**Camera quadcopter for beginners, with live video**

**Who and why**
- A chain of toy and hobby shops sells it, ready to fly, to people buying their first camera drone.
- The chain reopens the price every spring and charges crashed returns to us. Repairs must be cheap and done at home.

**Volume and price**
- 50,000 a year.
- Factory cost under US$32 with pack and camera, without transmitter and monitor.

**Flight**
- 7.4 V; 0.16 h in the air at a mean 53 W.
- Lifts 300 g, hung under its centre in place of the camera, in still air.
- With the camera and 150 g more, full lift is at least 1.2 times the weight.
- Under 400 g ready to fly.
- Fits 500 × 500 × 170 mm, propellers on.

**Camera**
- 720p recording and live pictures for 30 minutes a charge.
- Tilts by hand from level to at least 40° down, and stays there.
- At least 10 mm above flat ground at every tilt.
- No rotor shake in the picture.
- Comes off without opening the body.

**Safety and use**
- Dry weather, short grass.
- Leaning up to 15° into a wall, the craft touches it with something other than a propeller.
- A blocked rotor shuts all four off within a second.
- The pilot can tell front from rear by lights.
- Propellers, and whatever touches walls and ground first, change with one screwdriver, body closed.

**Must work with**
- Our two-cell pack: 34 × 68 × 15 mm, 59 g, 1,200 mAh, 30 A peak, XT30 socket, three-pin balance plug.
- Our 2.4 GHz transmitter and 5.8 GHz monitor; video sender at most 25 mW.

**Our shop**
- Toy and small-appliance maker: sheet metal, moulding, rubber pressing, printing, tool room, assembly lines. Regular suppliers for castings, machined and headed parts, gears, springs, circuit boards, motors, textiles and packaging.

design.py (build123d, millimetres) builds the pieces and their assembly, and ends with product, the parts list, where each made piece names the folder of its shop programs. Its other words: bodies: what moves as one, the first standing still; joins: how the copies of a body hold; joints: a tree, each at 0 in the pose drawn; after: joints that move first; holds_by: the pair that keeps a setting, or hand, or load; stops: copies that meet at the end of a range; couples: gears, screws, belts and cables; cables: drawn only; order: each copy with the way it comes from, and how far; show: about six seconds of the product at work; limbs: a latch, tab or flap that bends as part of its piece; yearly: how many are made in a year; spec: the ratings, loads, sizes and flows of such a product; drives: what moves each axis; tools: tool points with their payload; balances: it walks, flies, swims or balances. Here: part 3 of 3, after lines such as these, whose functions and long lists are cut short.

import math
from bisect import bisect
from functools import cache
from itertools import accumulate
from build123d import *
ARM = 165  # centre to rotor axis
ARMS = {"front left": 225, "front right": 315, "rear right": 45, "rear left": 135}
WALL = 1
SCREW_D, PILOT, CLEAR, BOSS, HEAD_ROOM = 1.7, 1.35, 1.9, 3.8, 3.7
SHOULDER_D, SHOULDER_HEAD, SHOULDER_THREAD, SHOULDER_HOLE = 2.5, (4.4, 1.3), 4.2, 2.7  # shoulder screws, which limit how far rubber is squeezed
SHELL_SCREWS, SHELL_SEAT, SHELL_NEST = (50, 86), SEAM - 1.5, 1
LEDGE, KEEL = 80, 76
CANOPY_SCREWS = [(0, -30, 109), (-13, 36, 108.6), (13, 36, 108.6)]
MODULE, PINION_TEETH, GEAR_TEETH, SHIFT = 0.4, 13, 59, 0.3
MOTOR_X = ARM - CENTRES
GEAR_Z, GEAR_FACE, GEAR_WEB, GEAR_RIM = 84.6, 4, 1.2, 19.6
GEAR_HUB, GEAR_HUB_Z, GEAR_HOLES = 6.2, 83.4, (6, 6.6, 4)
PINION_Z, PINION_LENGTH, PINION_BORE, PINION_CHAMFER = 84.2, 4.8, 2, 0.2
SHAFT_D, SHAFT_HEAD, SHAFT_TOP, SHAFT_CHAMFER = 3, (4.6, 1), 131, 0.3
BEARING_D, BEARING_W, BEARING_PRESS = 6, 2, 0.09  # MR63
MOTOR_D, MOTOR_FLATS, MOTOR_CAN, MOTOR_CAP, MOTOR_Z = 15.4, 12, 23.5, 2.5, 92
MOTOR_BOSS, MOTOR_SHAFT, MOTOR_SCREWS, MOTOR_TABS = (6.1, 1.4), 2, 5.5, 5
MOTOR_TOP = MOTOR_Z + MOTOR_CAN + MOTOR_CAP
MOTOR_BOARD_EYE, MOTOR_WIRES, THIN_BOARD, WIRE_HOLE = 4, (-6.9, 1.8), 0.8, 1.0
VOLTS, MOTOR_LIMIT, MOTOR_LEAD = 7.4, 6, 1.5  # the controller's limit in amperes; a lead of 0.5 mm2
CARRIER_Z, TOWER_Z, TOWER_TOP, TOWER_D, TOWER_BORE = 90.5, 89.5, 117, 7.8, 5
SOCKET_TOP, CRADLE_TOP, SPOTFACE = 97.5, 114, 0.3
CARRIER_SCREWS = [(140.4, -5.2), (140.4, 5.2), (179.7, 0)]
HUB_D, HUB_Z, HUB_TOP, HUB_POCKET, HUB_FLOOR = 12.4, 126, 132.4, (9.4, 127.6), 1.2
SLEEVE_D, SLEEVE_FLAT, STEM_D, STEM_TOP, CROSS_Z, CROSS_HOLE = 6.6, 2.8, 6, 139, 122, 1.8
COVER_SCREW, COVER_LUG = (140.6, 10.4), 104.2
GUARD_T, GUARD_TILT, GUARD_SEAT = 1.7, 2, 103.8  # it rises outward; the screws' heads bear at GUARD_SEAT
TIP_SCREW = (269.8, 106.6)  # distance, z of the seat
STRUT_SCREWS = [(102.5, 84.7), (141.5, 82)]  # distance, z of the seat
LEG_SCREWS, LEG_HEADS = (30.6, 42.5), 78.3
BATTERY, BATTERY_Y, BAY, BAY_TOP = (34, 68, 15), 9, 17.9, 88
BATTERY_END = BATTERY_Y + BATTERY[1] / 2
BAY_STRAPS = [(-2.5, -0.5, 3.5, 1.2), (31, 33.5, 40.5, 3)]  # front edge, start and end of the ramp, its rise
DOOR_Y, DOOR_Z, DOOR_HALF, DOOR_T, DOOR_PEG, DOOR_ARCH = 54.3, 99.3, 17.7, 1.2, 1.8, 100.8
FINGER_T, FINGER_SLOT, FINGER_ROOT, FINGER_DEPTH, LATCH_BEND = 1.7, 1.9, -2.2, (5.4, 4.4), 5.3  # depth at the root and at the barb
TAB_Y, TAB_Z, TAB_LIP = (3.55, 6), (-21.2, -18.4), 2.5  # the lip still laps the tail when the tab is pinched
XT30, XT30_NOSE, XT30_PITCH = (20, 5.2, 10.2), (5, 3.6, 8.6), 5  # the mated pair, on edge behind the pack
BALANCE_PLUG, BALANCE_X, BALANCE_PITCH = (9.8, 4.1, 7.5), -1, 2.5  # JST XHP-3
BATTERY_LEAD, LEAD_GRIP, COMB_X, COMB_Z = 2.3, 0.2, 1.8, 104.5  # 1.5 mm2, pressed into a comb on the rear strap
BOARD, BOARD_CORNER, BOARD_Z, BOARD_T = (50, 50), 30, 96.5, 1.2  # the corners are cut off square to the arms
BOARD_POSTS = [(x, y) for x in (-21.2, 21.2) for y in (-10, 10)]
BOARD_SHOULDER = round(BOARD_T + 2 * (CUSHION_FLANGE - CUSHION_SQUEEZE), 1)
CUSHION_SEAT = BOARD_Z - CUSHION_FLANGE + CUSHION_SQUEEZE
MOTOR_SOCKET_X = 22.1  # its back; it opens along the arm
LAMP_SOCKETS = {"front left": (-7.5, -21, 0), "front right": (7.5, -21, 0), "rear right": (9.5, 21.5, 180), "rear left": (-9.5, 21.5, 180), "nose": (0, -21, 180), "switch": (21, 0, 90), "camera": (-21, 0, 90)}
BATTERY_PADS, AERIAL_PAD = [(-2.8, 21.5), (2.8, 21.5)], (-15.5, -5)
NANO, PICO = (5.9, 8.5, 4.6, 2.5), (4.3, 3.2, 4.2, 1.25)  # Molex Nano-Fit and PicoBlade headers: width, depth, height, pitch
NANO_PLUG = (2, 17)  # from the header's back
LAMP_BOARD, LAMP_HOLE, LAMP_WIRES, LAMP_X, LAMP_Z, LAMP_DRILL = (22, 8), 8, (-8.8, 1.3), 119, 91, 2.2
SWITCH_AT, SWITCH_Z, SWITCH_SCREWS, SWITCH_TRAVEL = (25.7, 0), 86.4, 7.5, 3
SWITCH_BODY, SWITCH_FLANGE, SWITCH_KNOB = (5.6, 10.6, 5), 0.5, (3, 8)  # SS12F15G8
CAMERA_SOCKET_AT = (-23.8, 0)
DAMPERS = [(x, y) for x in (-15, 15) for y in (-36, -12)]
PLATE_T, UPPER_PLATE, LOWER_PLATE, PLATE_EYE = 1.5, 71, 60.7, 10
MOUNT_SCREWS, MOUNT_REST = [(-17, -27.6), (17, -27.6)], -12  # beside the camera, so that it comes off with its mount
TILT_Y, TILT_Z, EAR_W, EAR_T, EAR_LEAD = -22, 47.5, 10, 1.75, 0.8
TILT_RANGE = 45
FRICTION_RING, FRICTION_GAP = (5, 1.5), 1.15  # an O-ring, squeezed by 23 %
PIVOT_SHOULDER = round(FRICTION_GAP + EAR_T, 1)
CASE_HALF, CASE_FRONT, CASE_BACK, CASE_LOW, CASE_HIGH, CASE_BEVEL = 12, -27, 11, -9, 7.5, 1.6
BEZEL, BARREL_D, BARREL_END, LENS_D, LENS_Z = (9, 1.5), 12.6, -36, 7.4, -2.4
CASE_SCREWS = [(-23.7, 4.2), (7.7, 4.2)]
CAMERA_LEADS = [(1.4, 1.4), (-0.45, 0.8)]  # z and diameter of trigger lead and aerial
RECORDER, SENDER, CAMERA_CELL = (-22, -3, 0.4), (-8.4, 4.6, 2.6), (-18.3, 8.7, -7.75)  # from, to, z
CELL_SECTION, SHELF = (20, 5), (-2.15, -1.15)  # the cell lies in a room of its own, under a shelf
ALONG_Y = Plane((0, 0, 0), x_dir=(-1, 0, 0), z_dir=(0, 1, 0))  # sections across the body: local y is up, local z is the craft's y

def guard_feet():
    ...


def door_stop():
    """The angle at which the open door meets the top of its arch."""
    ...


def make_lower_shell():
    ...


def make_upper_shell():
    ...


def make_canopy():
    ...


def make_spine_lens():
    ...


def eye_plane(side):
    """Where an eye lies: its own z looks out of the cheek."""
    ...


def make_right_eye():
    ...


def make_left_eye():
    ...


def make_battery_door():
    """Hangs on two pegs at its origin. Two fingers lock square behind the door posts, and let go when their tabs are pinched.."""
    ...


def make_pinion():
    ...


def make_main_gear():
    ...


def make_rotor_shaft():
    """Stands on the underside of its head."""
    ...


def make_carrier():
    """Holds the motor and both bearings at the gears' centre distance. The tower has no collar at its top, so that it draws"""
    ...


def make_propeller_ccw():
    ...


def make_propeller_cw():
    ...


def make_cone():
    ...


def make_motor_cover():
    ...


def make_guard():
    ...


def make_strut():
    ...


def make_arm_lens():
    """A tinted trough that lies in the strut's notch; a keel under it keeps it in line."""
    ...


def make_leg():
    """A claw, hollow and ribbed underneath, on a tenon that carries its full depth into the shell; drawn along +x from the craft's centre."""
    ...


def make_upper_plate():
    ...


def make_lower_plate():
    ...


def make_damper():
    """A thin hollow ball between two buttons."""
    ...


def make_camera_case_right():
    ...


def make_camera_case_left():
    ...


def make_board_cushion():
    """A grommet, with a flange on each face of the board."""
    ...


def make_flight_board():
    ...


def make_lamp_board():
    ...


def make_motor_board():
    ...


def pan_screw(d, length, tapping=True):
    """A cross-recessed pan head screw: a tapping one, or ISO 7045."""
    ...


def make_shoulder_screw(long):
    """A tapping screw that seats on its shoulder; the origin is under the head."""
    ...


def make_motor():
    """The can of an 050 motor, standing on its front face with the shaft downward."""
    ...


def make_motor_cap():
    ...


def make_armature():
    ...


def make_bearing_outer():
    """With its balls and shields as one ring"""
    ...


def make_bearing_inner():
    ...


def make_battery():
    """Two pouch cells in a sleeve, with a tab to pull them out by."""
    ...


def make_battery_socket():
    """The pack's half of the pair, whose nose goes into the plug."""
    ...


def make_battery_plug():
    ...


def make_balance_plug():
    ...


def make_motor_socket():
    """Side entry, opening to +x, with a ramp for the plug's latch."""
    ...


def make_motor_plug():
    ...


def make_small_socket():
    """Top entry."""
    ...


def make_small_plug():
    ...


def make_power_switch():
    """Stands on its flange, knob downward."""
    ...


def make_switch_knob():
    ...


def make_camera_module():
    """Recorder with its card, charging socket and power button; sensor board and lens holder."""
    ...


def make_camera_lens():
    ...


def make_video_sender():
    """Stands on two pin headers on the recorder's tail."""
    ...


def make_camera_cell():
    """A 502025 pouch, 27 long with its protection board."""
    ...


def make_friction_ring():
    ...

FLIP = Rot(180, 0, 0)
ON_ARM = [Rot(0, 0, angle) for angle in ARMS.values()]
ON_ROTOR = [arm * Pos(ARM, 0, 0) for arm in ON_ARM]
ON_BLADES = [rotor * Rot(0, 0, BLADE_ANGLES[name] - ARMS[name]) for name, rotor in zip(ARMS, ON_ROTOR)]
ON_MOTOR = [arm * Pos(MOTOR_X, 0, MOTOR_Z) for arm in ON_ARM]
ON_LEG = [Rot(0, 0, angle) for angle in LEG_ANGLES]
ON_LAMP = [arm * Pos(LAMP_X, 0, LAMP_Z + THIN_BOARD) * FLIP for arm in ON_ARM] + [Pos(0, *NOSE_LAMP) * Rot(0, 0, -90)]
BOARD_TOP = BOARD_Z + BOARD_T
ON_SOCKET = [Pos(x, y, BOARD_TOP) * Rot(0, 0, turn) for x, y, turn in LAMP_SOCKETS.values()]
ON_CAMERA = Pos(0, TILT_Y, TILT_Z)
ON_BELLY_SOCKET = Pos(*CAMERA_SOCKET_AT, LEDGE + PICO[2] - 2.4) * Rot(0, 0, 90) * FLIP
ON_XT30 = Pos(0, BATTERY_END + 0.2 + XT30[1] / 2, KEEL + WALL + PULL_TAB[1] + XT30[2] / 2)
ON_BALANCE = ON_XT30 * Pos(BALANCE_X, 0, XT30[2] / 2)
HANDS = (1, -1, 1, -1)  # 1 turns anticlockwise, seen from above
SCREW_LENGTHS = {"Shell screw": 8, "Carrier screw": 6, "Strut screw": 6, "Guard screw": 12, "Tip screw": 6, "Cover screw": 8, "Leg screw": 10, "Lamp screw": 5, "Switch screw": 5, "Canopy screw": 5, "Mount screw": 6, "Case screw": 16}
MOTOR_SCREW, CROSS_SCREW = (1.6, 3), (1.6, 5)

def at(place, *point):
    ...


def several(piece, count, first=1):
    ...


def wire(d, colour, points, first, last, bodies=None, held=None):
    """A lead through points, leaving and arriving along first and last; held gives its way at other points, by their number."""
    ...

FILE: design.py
def leads():
    up, down, out = (0, 0, 1), (0, 0, -1), []
    plug_top, pack_top = BOARD_TOP + PICO[2] + 1.2, KEEL + WALL + BATTERY[2]
    for k, (name, arm) in enumerate(zip(ARMS, ON_ARM)):
        hand = HANDS[k]  # the lamp's pair keeps to this side of the bosses, the motor's to the other
        for side, colour in ((1, "red"), (-1, "black")):
            # The pair of a clockwise rotor crosses over in the arm, so that its motor runs the other way
            pair = side * (MOTOR_LEAD + 0.1) / 2
            lane, tab, crossed = -hand * 4.6 + pair, side * hand * MOTOR_WIRES[1], hand < 0
            twist = (103, -hand * 3.6 + (0 if crossed else pair), 97.6 + (1.2 * pair if crossed else 0))
            way = [(MOTOR_SOCKET_X + NANO_PLUG[1], side * NANO[3] / 2, BOARD_TOP + NANO[2] / 2), (50, lane, 98.5), (86, lane, 96.5), twist, (120, 0.7 * tab, 97), (135, tab, 96.5), (141.8, tab, 102.5), (MOTOR_X + MOTOR_WIRES[0], tab, MOTOR_TOP)]
            out.append(wire(MOTOR_LEAD, colour, [at(arm, *p) for p in way], at(arm, 1, 0, 0), up))
            x, y, _ = at(ON_SOCKET[k], side * PICO[3] / 2, 0, 0)
            mouth, lane = Vector(at(arm, 38, hand * 6 + 0.5 * side, 100)), hand * 4.6 + 0.5 * side
            crest = Vector(x, y, 0) + (Vector(mouth.X - x, mouth.Y - y)).normalized() * 4 + Vector(0, 0, plug_top + 3.2)
            way = [(52, lane, 96), (86, lane, 95), (LAMP_X + LAMP_WIRES[0] - 4, side * LAMP_WIRES[1], LAMP_Z + 4.6), (LAMP_X + LAMP_WIRES[0], side * LAMP_WIRES[1], LAMP_Z + THIN_BOARD)]
            out.append(wire(0.8, colour, [(x, y, plug_top), crest, mouth, *(at(arm, *p) for p in way)], up, down))
    for side, colour in ((1, "red"), (-1, "black")):
        x, y, _ = at(ON_SOCKET[4], side * PICO[3] / 2, 0, 0)
        lamp = at(ON_LAMP[4], LAMP_WIRES[0], -side * LAMP_WIRES[1], THIN_BOARD)
        out.append(wire(0.8, colour, [(x, y, plug_top), (x, y - 3.4, plug_top + 3.2), (x, y - 8, plug_top - 1), (lamp[0], lamp[1] + 1, 90), lamp], up, down))
        for name, (x1, z1) in (("switch", (SWITCH_AT[0], SWITCH_Z + SWITCH_BODY[2])), ("camera", (CAMERA_SOCKET_AT[0], at(ON_BELLY_SOCKET, 0, 0, 0)[2]))):
            x, y, out_x = LAMP_SOCKETS[name][0], side * PICO[3] / 2, math.copysign(1, x1)
            out.append(wire(0.8, colour, [(x, y, plug_top), (x + 2.7 * out_x, y, plug_top + 2.7), (x + 5.4 * out_x, y, plug_top), (x + 5.3 * out_x, y, BOARD_Z - 1), (x1, y, z1)], up, down, held={2: down}))
        # The battery's pair is gripped in the comb, and lies in a loop behind it, so that the plug comes out of the tail
        (x, y), (_, lane, z), back = BATTERY_PADS[side > 0], at(ON_XT30, 0, 1.25 * side, -side * XT30_PITCH / 2), (0, 1, 0)
        cup, wall, comb = ON_XT30.position.Y, BAY - 0.5 - BATTERY_LEAD / 2, sum(BAY_STRAPS[1][:2]) / 2
        way = [(x, y, BOARD_TOP), (side * COMB_X, y + 7, COMB_Z), (side * COMB_X, comb + 1.5, COMB_Z), (-9, lane, COMB_Z), (-wall, lane, COMB_Z - 8), (-wall, lane, z + 6.5), (-XT30[0] / 2, cup, z)]
        out.append(wire(BATTERY_LEAD, colour, way, up, (1, 0, 0), held={1: back, 2: back, 3: (-1, 0, 0), 4: down, 5: down}))
        start = 5 - 1.3 * side
        way = [(start, BATTERY_END - 1.2, pack_top), ((start + wall) / 2, lane - 0.6, pack_top + (wall - start) / 2), (wall, lane, z + 6.5), (XT30[0] / 2, cup, z)]
        out.append(wire(BATTERY_LEAD, colour, way, up, (-1, 0, 0), held={1: (1, 0.4, 0), 2: down}))
        y, z = CAMERA_CELL[0], CAMERA_CELL[2] + CELL_SECTION[1] / 2
        out.append(wire(0.6, colour, [at(ON_CAMERA, side * 3, y, z), at(ON_CAMERA, side * 3, y - 2.5, RECORDER[2])], (0, -1, 0), up, ["camera"] * 2))
    # The pack's balance lead: both ends and the centre tap
    for k, colour in ((-1, "red"), (0, "blue"), (1, "black")):
        x, y, z = at(ON_BALANCE, k * BALANCE_PITCH, 0, BALANCE_PLUG[2])
        end = -12.5 - 1.3 * k
        out.append(wire(1.1, colour, [(x, y, z), ((x + end) / 2, y - 2, z + 0.42 * (x - end)), (end, BATTERY_END - 1.2, pack_top)], up, down, held={1: (-1, -0.3, 0)}))
    x, y = AERIAL_PAD
    out.append(wire(0.8, "white", [(x, y, BOARD_TOP), (x + 1, y + 4, BOARD_TOP + 9), (x + 3, y + 24, BOARD_TOP + 11)], up, (0, 1, 0)))
    plug, back = at(ON_BELLY_SOCKET, 0, 0, PICO[2] + 1.2), (0, 1, 0)
    (z, d), (aerial_z, aerial_d) = CAMERA_LEADS
    way = [plug, (-19, 3, 68), (-7, 3, 56), at(ON_CAMERA, 0, CASE_BACK + 2, z), at(ON_CAMERA, 0, RECORDER[1], z)]
    out.append(wire(d, "yellow", way, down, (0, -1, 0), ["frame"] * 3 + ["camera"] * 2, {3: (0, -1, 0)}))
    way = [(3, SENDER[1] - 4, SENDER[2]), (1.5, SENDER[1], aerial_z), (0, CASE_BACK - 2, aerial_z), (0, CASE_BACK + 1, aerial_z), (0, CASE_BACK + 11, aerial_z - 6)]
    out.append(wire(aerial_d, "black", [at(ON_CAMERA, *p) for p in way], down, (0, 0.7, -0.7), ["camera"] * 5, {1: (-0.5, 1, 0), 2: back, 3: back}))
    return out


def order():
    up, down = [0, 0, 1], [0, 0, -1]
    put = lambda names, way=None, travel=0: {"put": names, **({"from": list(way), "travel": travel} if way else {})}
    steps = [put(["Lower shell-1"])]
    for n in range(1, 5):
        motor = [put([f"Motor-{n}", f"Motor cap-{n}", f"Armature-{n}"]), put([f"Pinion-{n}"], down, 10), put([f"Motor board-{n}"], up, 6)]
        shaft = [put([f"Rotor shaft-{n}"]), put([f"Main gear-{n}"], up, 52)]
        drive = [put([f"Carrier-{n}"])]
        drive += [put([f"Bearing outer ring-{k}", f"Bearing inner ring-{k}"], way, 6) for k, way in ((2 * n - 1, down), (2 * n, up))]
        drive += [put([f"@motor {n}"], up, 36), put(several("Motor screw", 2, 2 * n - 1), down, 14), put([f"@shaft {n}"], down, 45)]
        steps += [{"group": f"motor {n}", "steps": motor}, {"group": f"shaft {n}", "steps": shaft}, {"group": f"drive {n}", "steps": drive}]
        steps += [put([f"@drive {n}"], up, 20), put(several("Carrier screw", 3, 3 * n - 2), up, 45)]
    steps += [put(several("Lamp board", 5), up, 15), put(several("Lamp screw", 5), up, 20)]
    steps += [put(["Power switch-1", "Switch knob-1"], up, 20), put(several("Switch screw", 2), up, 20), put(["Camera socket-1"], down, 10)]
    pack = [put(["Battery-1", "Battery socket-1", "Balance plug-1"]), put(["Battery plug-1"], (-1, 0, 0), 22)]
    steps += [{"group": "pack", "steps": pack}, put(["@pack"], (0, 1, 0), 85), put(["Battery door-1"], up, 28)]
    board = [put(["Flight board-1"]), put(several("Motor socket", 4) + several("Small socket", 7), up, 8), put(several("Board cushion", 4), up, 8)]
    steps += [{"group": "board", "steps": board}, put(["@board"], up, 15), put(several("Board screw", 4), up, 15)]
    steps += [put([f"Motor plug-{n}"], at(arm, 1, 0, 0), 7) for n, arm in enumerate(ON_ARM, 1)]
    steps += [put(several("Small plug", 7), up, 8)]
    top = [put(["Upper shell-1"]), *(put([f"{name} eye-1"], eye_plane(side).z_dir, 10) for name, side in (("Left", -1), ("Right", 1)))]
    top += [put(["Canopy-1"], up, 45), put(several("Canopy screw", 3), down, 30), put(["Spine lens-1"], up, 8)]
    steps += [{"group": "top", "steps": top}, put(["@top"], up, 65), put(several("Shell screw", 8), down, 20)]
    steps += [put(several("Motor cover", 4), up, 35), put(several("Cover screw", 8), up, 30)]
    for n, lens in enumerate(several("Blue lens", 2) + several("Red lens", 2), 1):
        steps += [{"group": f"strut {n}", "steps": [put([f"Strut-{n}"]), put([lens], up, 18)]}, put([f"@strut {n}"], down, 35)]
    steps += [put(several("Strut screw", 8), down, 25), put(several("Guard", 4), up, 35), put(several("Guard screw", 8) + several("Tip screw", 4), up, 35)]
    steps += [put(several("Propeller CCW", 2) + several("Propeller CW", 2), up, 20)]
    steps += [put([f"Cross screw-{n}"], tuple((place * Pos(0, -1, 0)).position - place.position), 8) for n, place in enumerate(ON_BLADES, 1)]
    steps += [put(several("Cone", 4), up, 12)]
    core = [put(["Camera module-1", "Camera lens-1"]), put(["Video sender-1"], up, 12)]
    camera = [put(["Camera case left-1"]), put(["Camera cell-1"], (1, 0, 0), 25), put(["@camera core"], (1, 0, 0), 25), put(["Camera case right-1"], (1, 0, 0), 15), put(several("Case screw", 2), (1, 0, 0), 20)]
    camera += [put([f"Friction ring-{n}"], (side, 0, 0), 5) for n, side in ((1, -1), (2, 1))]
    mount = [put(["Lower plate-1"]), put(several("Damper", 4), up, 10), put(["Upper plate-1"], up, 10), put(["@camera"], down, 20)]
    mount += [put([f"Pivot screw-{n}"], (side, 0, 0), 10) for n, side in ((1, -1), (2, 1))]
    steps += [{"group": "camera core", "steps": core}, {"group": "camera", "steps": camera}, {"group": "mount", "steps": mount}]
    steps += [put(["@mount"], down, 20), put(several("Mount screw", 2), down, 40)]
    return steps + [put(["Camera plug-1"], down, 8), put(several("Leg", 4), down, 10), put(several("Leg screw", 8), down, 16)]


if __name__ == "__main__":
    screw = {name: pan_screw(SCREW_D, length) for name, length in SCREW_LENGTHS.items()}
    pivot_screw, board_screw = make_shoulder_screw(PIVOT_SHOULDER), make_shoulder_screw(BOARD_SHOULDER)
    motor_screw, cross_screw = pan_screw(*MOTOR_SCREW, False), pan_screw(*CROSS_SCREW, False)
    carrier, motor, motor_cap, armature, motor_board = make_carrier(), make_motor(), make_motor_cap(), make_armature(), make_motor_board()
    pinion, gear, shaft, outer_ring, inner_ring = make_pinion(), make_main_gear(), make_rotor_shaft(), make_bearing_outer(), make_bearing_inner()
    ccw, cw, cone, cover, guard = make_propeller_ccw(), make_propeller_cw(), make_cone(), make_motor_cover(), make_guard()
    strut, lens, leg, damper, cushion = make_strut(), make_arm_lens(), make_leg(), make_damper(), make_board_cushion()
    lamp, motor_socket, motor_plug, socket, plug, friction = make_lamp_board(), make_motor_socket(), make_motor_plug(), make_small_socket(), make_small_plug(), make_friction_ring()
    bearings, sides = (TOWER_Z, TOWER_TOP - BEARING_W), (-1, 1)
    assembly = Compound(children=[
        Location() * make_lower_shell(),  # Lower shell-1
        Location() * make_upper_shell(),  # Upper shell-1
        Location() * make_canopy(),  # Canopy-1
        Location() * make_spine_lens(),  # Spine lens-1
        eye_plane(-1).location * make_left_eye(),  # Left eye-1
        eye_plane(1).location * make_right_eye(),  # Right eye-1
        Pos(0, DOOR_Y, DOOR_Z) * make_battery_door(),  # Battery door-1
        *[arm * carrier for arm in ON_ARM],  # Carrier
        *[place * motor for place in ON_MOTOR],  # Motor
        *[place * motor_cap for place in ON_MOTOR],  # Motor cap
        *[place * armature for place in ON_MOTOR],  # Armature
        *[arm * Pos(MOTOR_X, 0, MOTOR_TOP) * motor_board for arm in ON_ARM],  # Motor board
        *[arm * Pos(MOTOR_X, 0, PINION_Z) * pinion for arm in ON_ARM],  # Pinion
        *[rotor * Pos(0, 0, GEAR_Z) * gear for rotor in ON_ROTOR],  # Main gear
        *[place * Pos(0, 0, GEAR_HUB_Z) * shaft for place in ON_BLADES],  # Rotor shaft
        *[rotor * Pos(0, 0, z) * outer_ring for rotor in ON_ROTOR for z in bearings],  # Bearing outer ring
        *[rotor * Pos(0, 0, z) * inner_ring for rotor in ON_ROTOR for z in bearings],  # Bearing inner ring
        *[place * Pos(0, 0, HUB_Z) * ccw for place in ON_BLADES[0::2]],  # Propeller CCW
        *[place * Pos(0, 0, HUB_Z) * cw for place in ON_BLADES[1::2]],  # Propeller CW
        *[rotor * Pos(0, 0, HUB_TOP) * cone for rotor in ON_ROTOR],  # Cone
        *[arm * cover for arm in ON_ARM],  # Motor cover
        *[arm * guard for arm in ON_ARM],  # Guard
        *[arm * strut for arm in ON_ARM],  # Strut
        *[arm * lens for arm in ON_ARM[:2]],  # Blue lens
        *[arm * lens for arm in ON_ARM[2:]],  # Red lens
        *[place * leg for place in ON_LEG],  # Leg
        Pos(0, 0, BOARD_Z) * make_flight_board(),  # Flight board-1
        *[Pos(x, y, BOARD_Z + BOARD_T / 2) * cushion for x, y in BOARD_POSTS],  # Board cushion
        *[place * lamp for place in ON_LAMP],  # Lamp board
        *[arm * Pos(MOTOR_SOCKET_X, 0, BOARD_TOP) * motor_socket for arm in ON_ARM],  # Motor socket
        *[arm * Pos(MOTOR_SOCKET_X, 0, BOARD_TOP) * motor_plug for arm in ON_ARM],  # Motor plug
        *[place * socket for place in ON_SOCKET],  # Small socket
        *[place * plug for place in ON_SOCKET],  # Small plug
        ON_BELLY_SOCKET * socket,  # Camera socket-1
        ON_BELLY_SOCKET * plug,  # Camera plug-1
        Pos(*SWITCH_AT, SWITCH_Z) * make_power_switch(),  # Power switch-1
        Pos(SWITCH_AT[0], SWITCH_AT[1] - SWITCH_TRAVEL / 2, SWITCH_Z) * make_switch_knob(),  # Switch knob-1
        Pos(0, BATTERY_Y, KEEL + WALL) * make_battery(),  # Battery-1
        ON_XT30 * make_battery_socket(),  # Battery socket-1
        ON_BALANCE * make_balance_plug(),  # Balance plug-1
        ON_XT30 * make_battery_plug(),  # Battery plug-1
        Location() * make_upper_plate(),  # Upper plate-1
        Location() * make_lower_plate(),  # Lower plate-1
        *[Pos(x, y, (UPPER_PLATE + LOWER_PLATE + PLATE_T) / 2) * damper for x, y in DAMPERS],  # Damper
        ON_CAMERA * make_camera_case_left(),  # Camera case left-1
        ON_CAMERA * make_camera_case_right(),  # Camera case right-1
        ON_CAMERA * make_camera_module(),  # Camera module-1
        ON_CAMERA * Pos(0, 0, LENS_Z) * ALONG_Y.location * make_camera_lens(),  # Camera lens-1
        ON_CAMERA * make_video_sender(),  # Video sender-1
        ON_CAMERA * make_camera_cell(),  # Camera cell-1
        *[ON_CAMERA * Pos(side * (CASE_HALF + FRICTION_GAP / 2), 0, 0) * Rot(0, 90, 0) * friction for side in sides],  # Friction ring
        *[ON_CAMERA * Pos(side * (CASE_HALF + PIVOT_SHOULDER), 0, 0) * Rot(0, side * 90, 0) * pivot_screw for side in sides],  # Pivot screw
        *[ON_CAMERA * Pos(CASE_HALF - 1.7, y, z) * Rot(0, 90, 0) * screw["Case screw"] for y, z in CASE_SCREWS],  # Case screw
        *[Pos(x, y, KEEL - 1.6) * FLIP * screw["Mount screw"] for x, y in MOUNT_SCREWS],  # Mount screw
        *[arm * Pos(x, 0, SHELL_SEAT) * FLIP * screw["Shell screw"] for arm in ON_ARM for x in SHELL_SCREWS],  # Shell screw
        *[Pos(x, y, z - 1.2) * FLIP * screw["Canopy screw"] for x, y, z in CANOPY_SCREWS],  # Canopy screw
        *[arm * Pos(x, y, MOTOR_Z) * screw["Carrier screw"] for arm in ON_ARM for x, y in CARRIER_SCREWS],  # Carrier screw
        *[arm * Pos(MOTOR_X, side * MOTOR_SCREWS, CARRIER_Z + SPOTFACE) * FLIP * motor_screw for arm in ON_ARM for side in sides],  # Motor screw
        *[place * Pos(0, 0.04 - SLEEVE_FLAT, CROSS_Z) * Rot(90, 0, 0) * cross_screw for place in ON_BLADES],  # Cross screw
        *[arm * Pos(COVER_SCREW[0], side * COVER_SCREW[1], COVER_LUG) * screw["Cover screw"] for arm in ON_ARM for side in sides],  # Cover screw
        *[arm * Pos(x, y, GUARD_SEAT) * screw["Guard screw"] for arm in ON_ARM for x, y in guard_feet()],  # Guard screw
        *[arm * Pos(x, 0, seat - 2) * FLIP * screw["Strut screw"] for arm in ON_ARM for x, seat in STRUT_SCREWS],  # Strut screw
        *[arm * Pos(TIP_SCREW[0], 0, TIP_SCREW[1]) * screw["Tip screw"] for arm in ON_ARM],  # Tip screw
        *[place * Pos(x, 0, LEG_HEADS) * FLIP * screw["Leg screw"] for place in ON_LEG for x in LEG_SCREWS],  # Leg screw
        *[Pos(x, y, CUSHION_SEAT + BOARD_SHOULDER) * board_screw for x, y in BOARD_POSTS],  # Board screw
        *[arm * Pos(LAMP_X + LAMP_HOLE, 0, LAMP_Z + THIN_BOARD) * screw["Lamp screw"] for arm in ON_ARM],  # Lamp screw
        ON_LAMP[4] * Pos(LAMP_HOLE, 0, THIN_BOARD) * screw["Lamp screw"],  # Lamp screw-5
        *[Pos(SWITCH_AT[0], SWITCH_AT[1] + side * SWITCH_SCREWS, SWITCH_Z + SWITCH_FLANGE) * screw["Switch screw"] for side in sides],  # Switch screw
    ])

BLACK, GREY = "#2b2d33 plastic", "#3a3d46 plastic"
BLUE, RED = "#2457f0 plastic", "#e8323c plastic"
MOTOR = "brushed DC motor 050, 7.4 V 26 W, 27000 rpm, 0.78 ohm, knurled shaft"
PACK = "LiPo battery pack 2S 7.4 V 1200 mAh 25C with protection, XT30 socket, XH balance plug and pull tab"
BEARING = "ball bearing MR63 3x6x2"
SLIDE_SWITCH = "slide switch SS12F15G8, 12 V 0.5 A"
CAMERA = "720p camera module with card recorder and USB charger, 3.7 V 0.8 W"
PROPELLERS = ["Propeller CCW-1", "Propeller CW-1", "Propeller CCW-2", "Propeller CW-2"]
made = lambda folder, material, finish: {"folder": folder, "material": material, "finish": finish}
bought = lambda name, material, finish, grams: {"bought": name, "material": material, "finish": finish, "grams": grams}


def shoulder_screw(long):
    thread = {"male": True, "d": SCREW_D, "pitch": -0.6, "from": [0, 0, -long], "to": [0, 0, -long - SHOULDER_THREAD]}
    return {**bought(f"shoulder tapping screw {SCREW_D} x {SHOULDER_THREAD}, shoulder {SHOULDER_D} x {long}", "steel", "blackened steel", round(0.14 + 0.038 * long, 2)), "threads": [thread]}

def latch(name, side):
    x = side * (DOOR_HALF - FINGER_T / 2)
    ends = sorted((x - side * (FINGER_T + FINGER_SLOT) / 2, x + side * (FINGER_T + TAB_LIP)))
    box = [[ends[0], -FINGER_DEPTH[0] - 1, TAB_Z[0] - 1], [ends[1], TAB_Y[1] + 1, FINGER_ROOT - FINGER_SLOT / 2 - 0.1]]
    return {"name": name, "of": "Battery door-1", "box": box, "at": [x, DOOR_Y, DOOR_Z + FINGER_ROOT - FINGER_SLOT / 2], "axis": [0, side, 0], "range": [0, LATCH_BEND]}


product = {
    "name": "FPV camera quadcopter",
    "yearly": 50000,
    "pieces": {
        "Lower shell": made("lower_shell", "ABS", BLACK),
        "Upper shell": made("upper_shell", "ABS", BLACK),
        "Canopy": made("canopy", "ABS", GREY),
        "Spine lens": made("spine_lens", "PC", BLUE),
        "Left eye": made("left_eye", "PC", BLUE),
        "Right eye": made("right_eye", "PC", BLUE),
        "Battery door": made("battery_door", "ABS", BLACK),
        "Carrier": made("carrier", "PA6", BLACK),
        "Motor": {**bought(MOTOR, "steel", "zinc steel", 8), "threads": [{"male": False, "d": 1.6, "pitch": 0.35, "from": [0, side * MOTOR_SCREWS, 0], "to": [0, side * MOTOR_SCREWS, 2.2]} for side in (-1, 1)]},
        "Motor cap": bought(MOTOR, "PA6", "white plastic", 1),
        "Armature": bought(MOTOR, "steel", "copper", 6),
        "Motor board": made("motor_board", "FR4", "green plastic"),
        "Pinion": made("pinion", "brass C360", "brass"),
        "Main gear": made("main_gear", "acetal (POM)", "white plastic"),
        "Rotor shaft": {**made("rotor_shaft", "bolt steel 23MnB4", "nickel"), "threads": [{"male": False, "d": 1.6, "pitch": 0.35, "from": [0, -SHAFT_D / 2, CROSS_Z - GEAR_HUB_Z], "to": [0, SHAFT_D / 2, CROSS_Z - GEAR_HUB_Z]}]},
        "Bearing outer ring": bought(BEARING, "steel", "steel", 0.14),
        "Bearing inner ring": bought(BEARING, "steel", "steel", 0.06),
        "Propeller CCW": made("propeller_ccw", "PP", GREY),
        "Propeller CW": made("propeller_cw", "PP", GREY),
        "Cone": made("cone", "TPE", BLACK),
        "Motor cover": made("motor_cover", "ABS", BLACK),
        "Guard": made("guard", "PP", BLACK),
        "Strut": made("strut", "PP", BLACK),
        "Blue lens": made("arm_lens", "PC", BLUE),
        "Red lens": made("arm_lens", "PC", RED),
        "Leg": made("leg", "PP", BLACK),
        "Flight board": made("flight_board", "FR4", "green plastic"),
        "Board cushion": made("board_cushion", "silicone", "grey rubber"),
        "Lamp board": made("lamp_board", "FR4", "white plastic"),
        # Plugs and sockets are drawn without their pins and contacts
        "Motor socket": bought("Molex Nano-Fit header 105313, 2 pins, 8 A", "PA6", "black plastic", 0.3),
        "Motor plug": bought("Molex Nano-Fit plug 105307, 2 pins, 8 A", "PA6", "black plastic", 0.35),
        "Small socket": bought("Molex PicoBlade header 53047-0210, 2 pins, 1 A", "PA6", "white plastic", 0.05),
        "Small plug": bought("Molex PicoBlade plug 51021-0200, 2 pins, 1 A", "PA6", "white plastic", 0.04),
        "Camera socket": bought("Molex PicoBlade header 53047-0210, 2 pins, 1 A", "PA6", "#e6dcae plastic", 0.05),
        "Camera plug": bought("Molex PicoBlade plug 51021-0200, 2 pins, 1 A", "PA6", "#e6dcae plastic", 0.04),
        "Power switch": bought(SLIDE_SWITCH, "steel", "zinc steel", 0.8),
        "Switch knob": bought(SLIDE_SWITCH, "PA6", "black plastic", 0.15),
        "Battery": bought(PACK, "lithium polymer", "#3b6fb5 plastic", 57.8),
        "Battery socket": bought(PACK, "PA6", "yellow plastic", 1),
        "Balance plug": bought(PACK, "PA6", "white plastic", 0.2),
        "Battery plug": bought("XT30 plug, 2 pins, 15 A steady, 30 A peak", "PA6", "yellow plastic", 0.9),
        "Upper plate": made("upper_plate", "ABS", BLACK),
        "Lower plate": made("lower_plate", "ABS", BLACK),
        "Damper": made("damper", "silicone", "black rubber"),
        "Camera case left": made("camera_case_left", "ABS", BLACK),
        "Camera case right": made("camera_case_right", "ABS", BLACK),
        "Camera module": bought(CAMERA, "FR4", "green plastic", 4),
        "Camera lens": bought(CAMERA, "glass", "#2c3a8c plastic", 1),
        "Video sender": bought("5.8 GHz video sender module, 25 mW, 3.7 V 0.5 W", "FR4", "nickel", 2.5),
        "Camera cell": bought("LiPo cell 502025, 3.7 V 200 mAh 2C with protection", "lithium polymer", "aluminium", 4.5),
        "Friction ring": {"bought": "ORING {}x{}".format(*FRICTION_RING)},
        "Pivot screw": shoulder_screw(PIVOT_SHOULDER),
        "Board screw": shoulder_screw(BOARD_SHOULDER),
        # Both machine screws come with a thread-locking patch
        "Motor screw": {"bought": "ISO7045 M{}x{}".format(*MOTOR_SCREW)},
        "Cross screw": {"bought": "ISO7045 M{}x{}".format(*CROSS_SCREW)},
        **{name: {"bought": f"TAPPING {SCREW_D}x{length}"} for name, length in SCREW_LENGTHS.items()},
    },
    "bodies": {
        "frame": ["Lower shell-1"],
        **{f"{name} rotor": [f"Rotor shaft-{n}", f"Main gear-{n}", PROPELLERS[n - 1], f"Cone-{n}", f"Cross screw-{n}", *several("Bearing inner ring", 2, 2 * n - 1)] for n, name in enumerate(ARMS, 1)},
        **{f"{name} armature": [f"Armature-{n}", f"Pinion-{n}"] for n, name in enumerate(ARMS, 1)},
        "camera": ["Camera case left-1", "Camera case right-1", "Camera module-1", "Camera lens-1", "Video sender-1", "Camera cell-1", *several("Case screw", 2), *several("Pivot screw", 2), *several("Friction ring", 2)],
        "door": ["Battery door-1"],
        "knob": ["Switch knob-1"],
    },
    "joins": [
        *([f"Pinion-{n}", f"Armature-{n}", "press"] for n in range(1, 5)),
        *([f"Main gear-{n}", f"Rotor shaft-{n}", "press"] for n in range(1, 5)),
        *([f"Bearing outer ring-{k}", f"Carrier-{(k + 1) // 2}", "press"] for k in range(1, 9)),
        *([f"Cone-{n}", PROPELLERS[n - 1], "press"] for n in range(1, 5)),
        *([f"Motor board-{n}", f"Motor cap-{n}", "solder"] for n in range(1, 5)),
        *([name, "Flight board-1", "solder"] for name in several("Motor socket", 4) + several("Small socket", 7)),
        *([f"Damper-{n}", plate, "snap"] for n in range(1, 5) for plate in ("Upper plate-1", "Lower plate-1")),
        *([name, "Flight board-1", "snap"] for name in several("Board cushion", 4)),
        # Plugs hold by their contacts and friction locks, and come off by hand
        *([f"Motor plug-{n}", f"Motor socket-{n}", "press"] for n in range(1, 5)),
        *([f"Small plug-{n}", f"Small socket-{n}", "press"] for n in range(1, 8)),
        ["Camera plug-1", "Camera socket-1", "press"],
        ["Battery plug-1", "Battery socket-1", "press"],
        ["Camera socket-1", "Lower shell-1", "glue"],
        ["Left eye-1", "Upper shell-1", "glue"],
        ["Right eye-1", "Upper shell-1", "glue"],
        ["Spine lens-1", "Canopy-1", "glue"],
        ["Camera lens-1", "Camera module-1", "glue"],  # screwed in to focus, then locked with glue
        ["Video sender-1", "Camera module-1", "solder"],
    ],
    "joints": [
        *({"name": f"{name} rotor", "type": "hinge", "on": "frame", "moves": f"{name} rotor", "at": at(arm, ARM, 0, TOWER_TOP), "axis": [0, 0, 1]} for name, arm in zip(ARMS, ON_ARM)),
        *({"name": f"{name} motor", "type": "hinge", "on": "frame", "moves": f"{name} armature", "at": at(arm, MOTOR_X, 0, MOTOR_Z), "axis": [0, 0, 1]} for name, arm in zip(ARMS, ON_ARM)),
        {"name": "camera tilt", "type": "hinge", "on": "frame", "moves": "camera", "at": [0, TILT_Y, TILT_Z], "axis": [1, 0, 0], "range": [0, TILT_RANGE], "holds_by": ["Friction ring-1", "Lower plate-1"]},
        {"name": "door", "type": "hinge", "on": "frame", "moves": "door", "at": [0, DOOR_Y, DOOR_Z], "axis": [1, 0, 0], "range": [0, round(door_stop())], "after": {"left latch": LATCH_BEND, "right latch": LATCH_BEND}, "holds_by": "hand"},
        {"name": "power", "type": "slide", "on": "frame", "moves": "knob", "at": [*SWITCH_AT, SWITCH_Z], "axis": [0, 1, 0], "range": [0, SWITCH_TRAVEL], "holds_by": ["Switch knob-1", "Power switch-1"]},
    ],
    "limbs": [latch("left latch", -1), latch("right latch", 1)],
    "stops": [
        *({"joint": "camera tilt", "at": end, "between": ["Camera case right-1", "Lower plate-1"]} for end in (0, TILT_RANGE)),
        {"joint": "door", "at": 0, "between": ["left latch", "Lower shell-1"]},
        {"joint": "door", "at": round(door_stop()), "between": ["Battery door-1", "Upper shell-1"]},
    ],
    "couples": [{"follows": f"{name} motor", "drive": f"{name} rotor", "ratio": -GEAR_TEETH / PINION_TEETH, "between": [f"Pinion-{n}", f"Main gear-{n}"]} for n, name in enumerate(ARMS, 1)],
    # Flat out on 7.4 V, each motor takes 3.5 A and gives 5.8 mN m at 27000 rpm; gears of 90 % make that 23.5 mN m at 5900 rpm and 1.67 N of thrust.
    # The peak is what the controller's limit of 6 A gives while a rotor speeds up. Four rotors lift 6.7 N, and 7.4 N on a fresh pack.
    "drives": [{"joint": f"{name} rotor", "by": [f"Motor-{n}", f"Armature-{n}"], "rated": 0.0235, "peak": 0.04, "speed": 5900 * 6, "brake": False} for n, name in enumerate(ARMS, 1)],
    "tools": [{"on": "Lower shell-1", "at": [0, 0, KEEL], "payload_kg": 0.3}],
    "balances": True,
    # Rails: VBAT, 7.4 V from the pack, 7 A hovering, 14 A flat out and 24 A at the peak, through the XT30 plug, which isolates everything.
    #   VSW, 7.4 V 0.18 A behind a 0.5 A fuse and the power switch: lamps and regulator. +3V3, 50 mA: controller, inertial sensor, receiver.
    #   Camera: 3.7 V 0.35 A from its own cell, for 34 minutes; it is charged through the USB socket in its side. The pack is charged by its balance plug.
    # Motors: one P-channel main transistor of 3 milliohm feeds all four. Each is on a low-side transistor with a flywheel diode and a shunt, by a red and black pair from its 8 A socket down the arm.
    #   The controller reads each shunt, holds the current to 6 A, and stops all four when one stays above 5 A times its throttle for half a second: a blocked rotor. Once the motors are started, on the ground too, the throttle is never under 20 %.
    #   With the switch off or the signal lost the gates are pulled low and the main transistor opens, which stops all four too.
    # Lamps: five pairs from the small sockets, switched together by one transistor.
    # Camera trigger: a pair to the socket in the belly, then the yellow two-core lead, slack past the dampers.
    # Aerials: a wire on the flight board (2.4 GHz), and one out of the camera's back (5.8 GHz).
    "cables": leads(),
    "order": order(),
    "show": [
        {"light": True, "seconds": 0.5},
        {"move": {f"{name} rotor": hand * 720 for name, hand in zip(ARMS, HANDS)}, "seconds": 1.5, "steady": True},
        {"move": {**{f"{name} rotor": hand * 2160 for name, hand in zip(ARMS, HANDS)}, "camera tilt": 40}, "seconds": 2, "steady": True},
        {"move": {**{f"{name} rotor": hand * 3600 for name, hand in zip(ARMS, HANDS)}, "camera tilt": 0}, "seconds": 2, "steady": True},
    ],
    "spec": {"size": [470, 470, 140], "grams": 328, "volts": VOLTS, "watts": 53, "run_hours": 0.16},
}
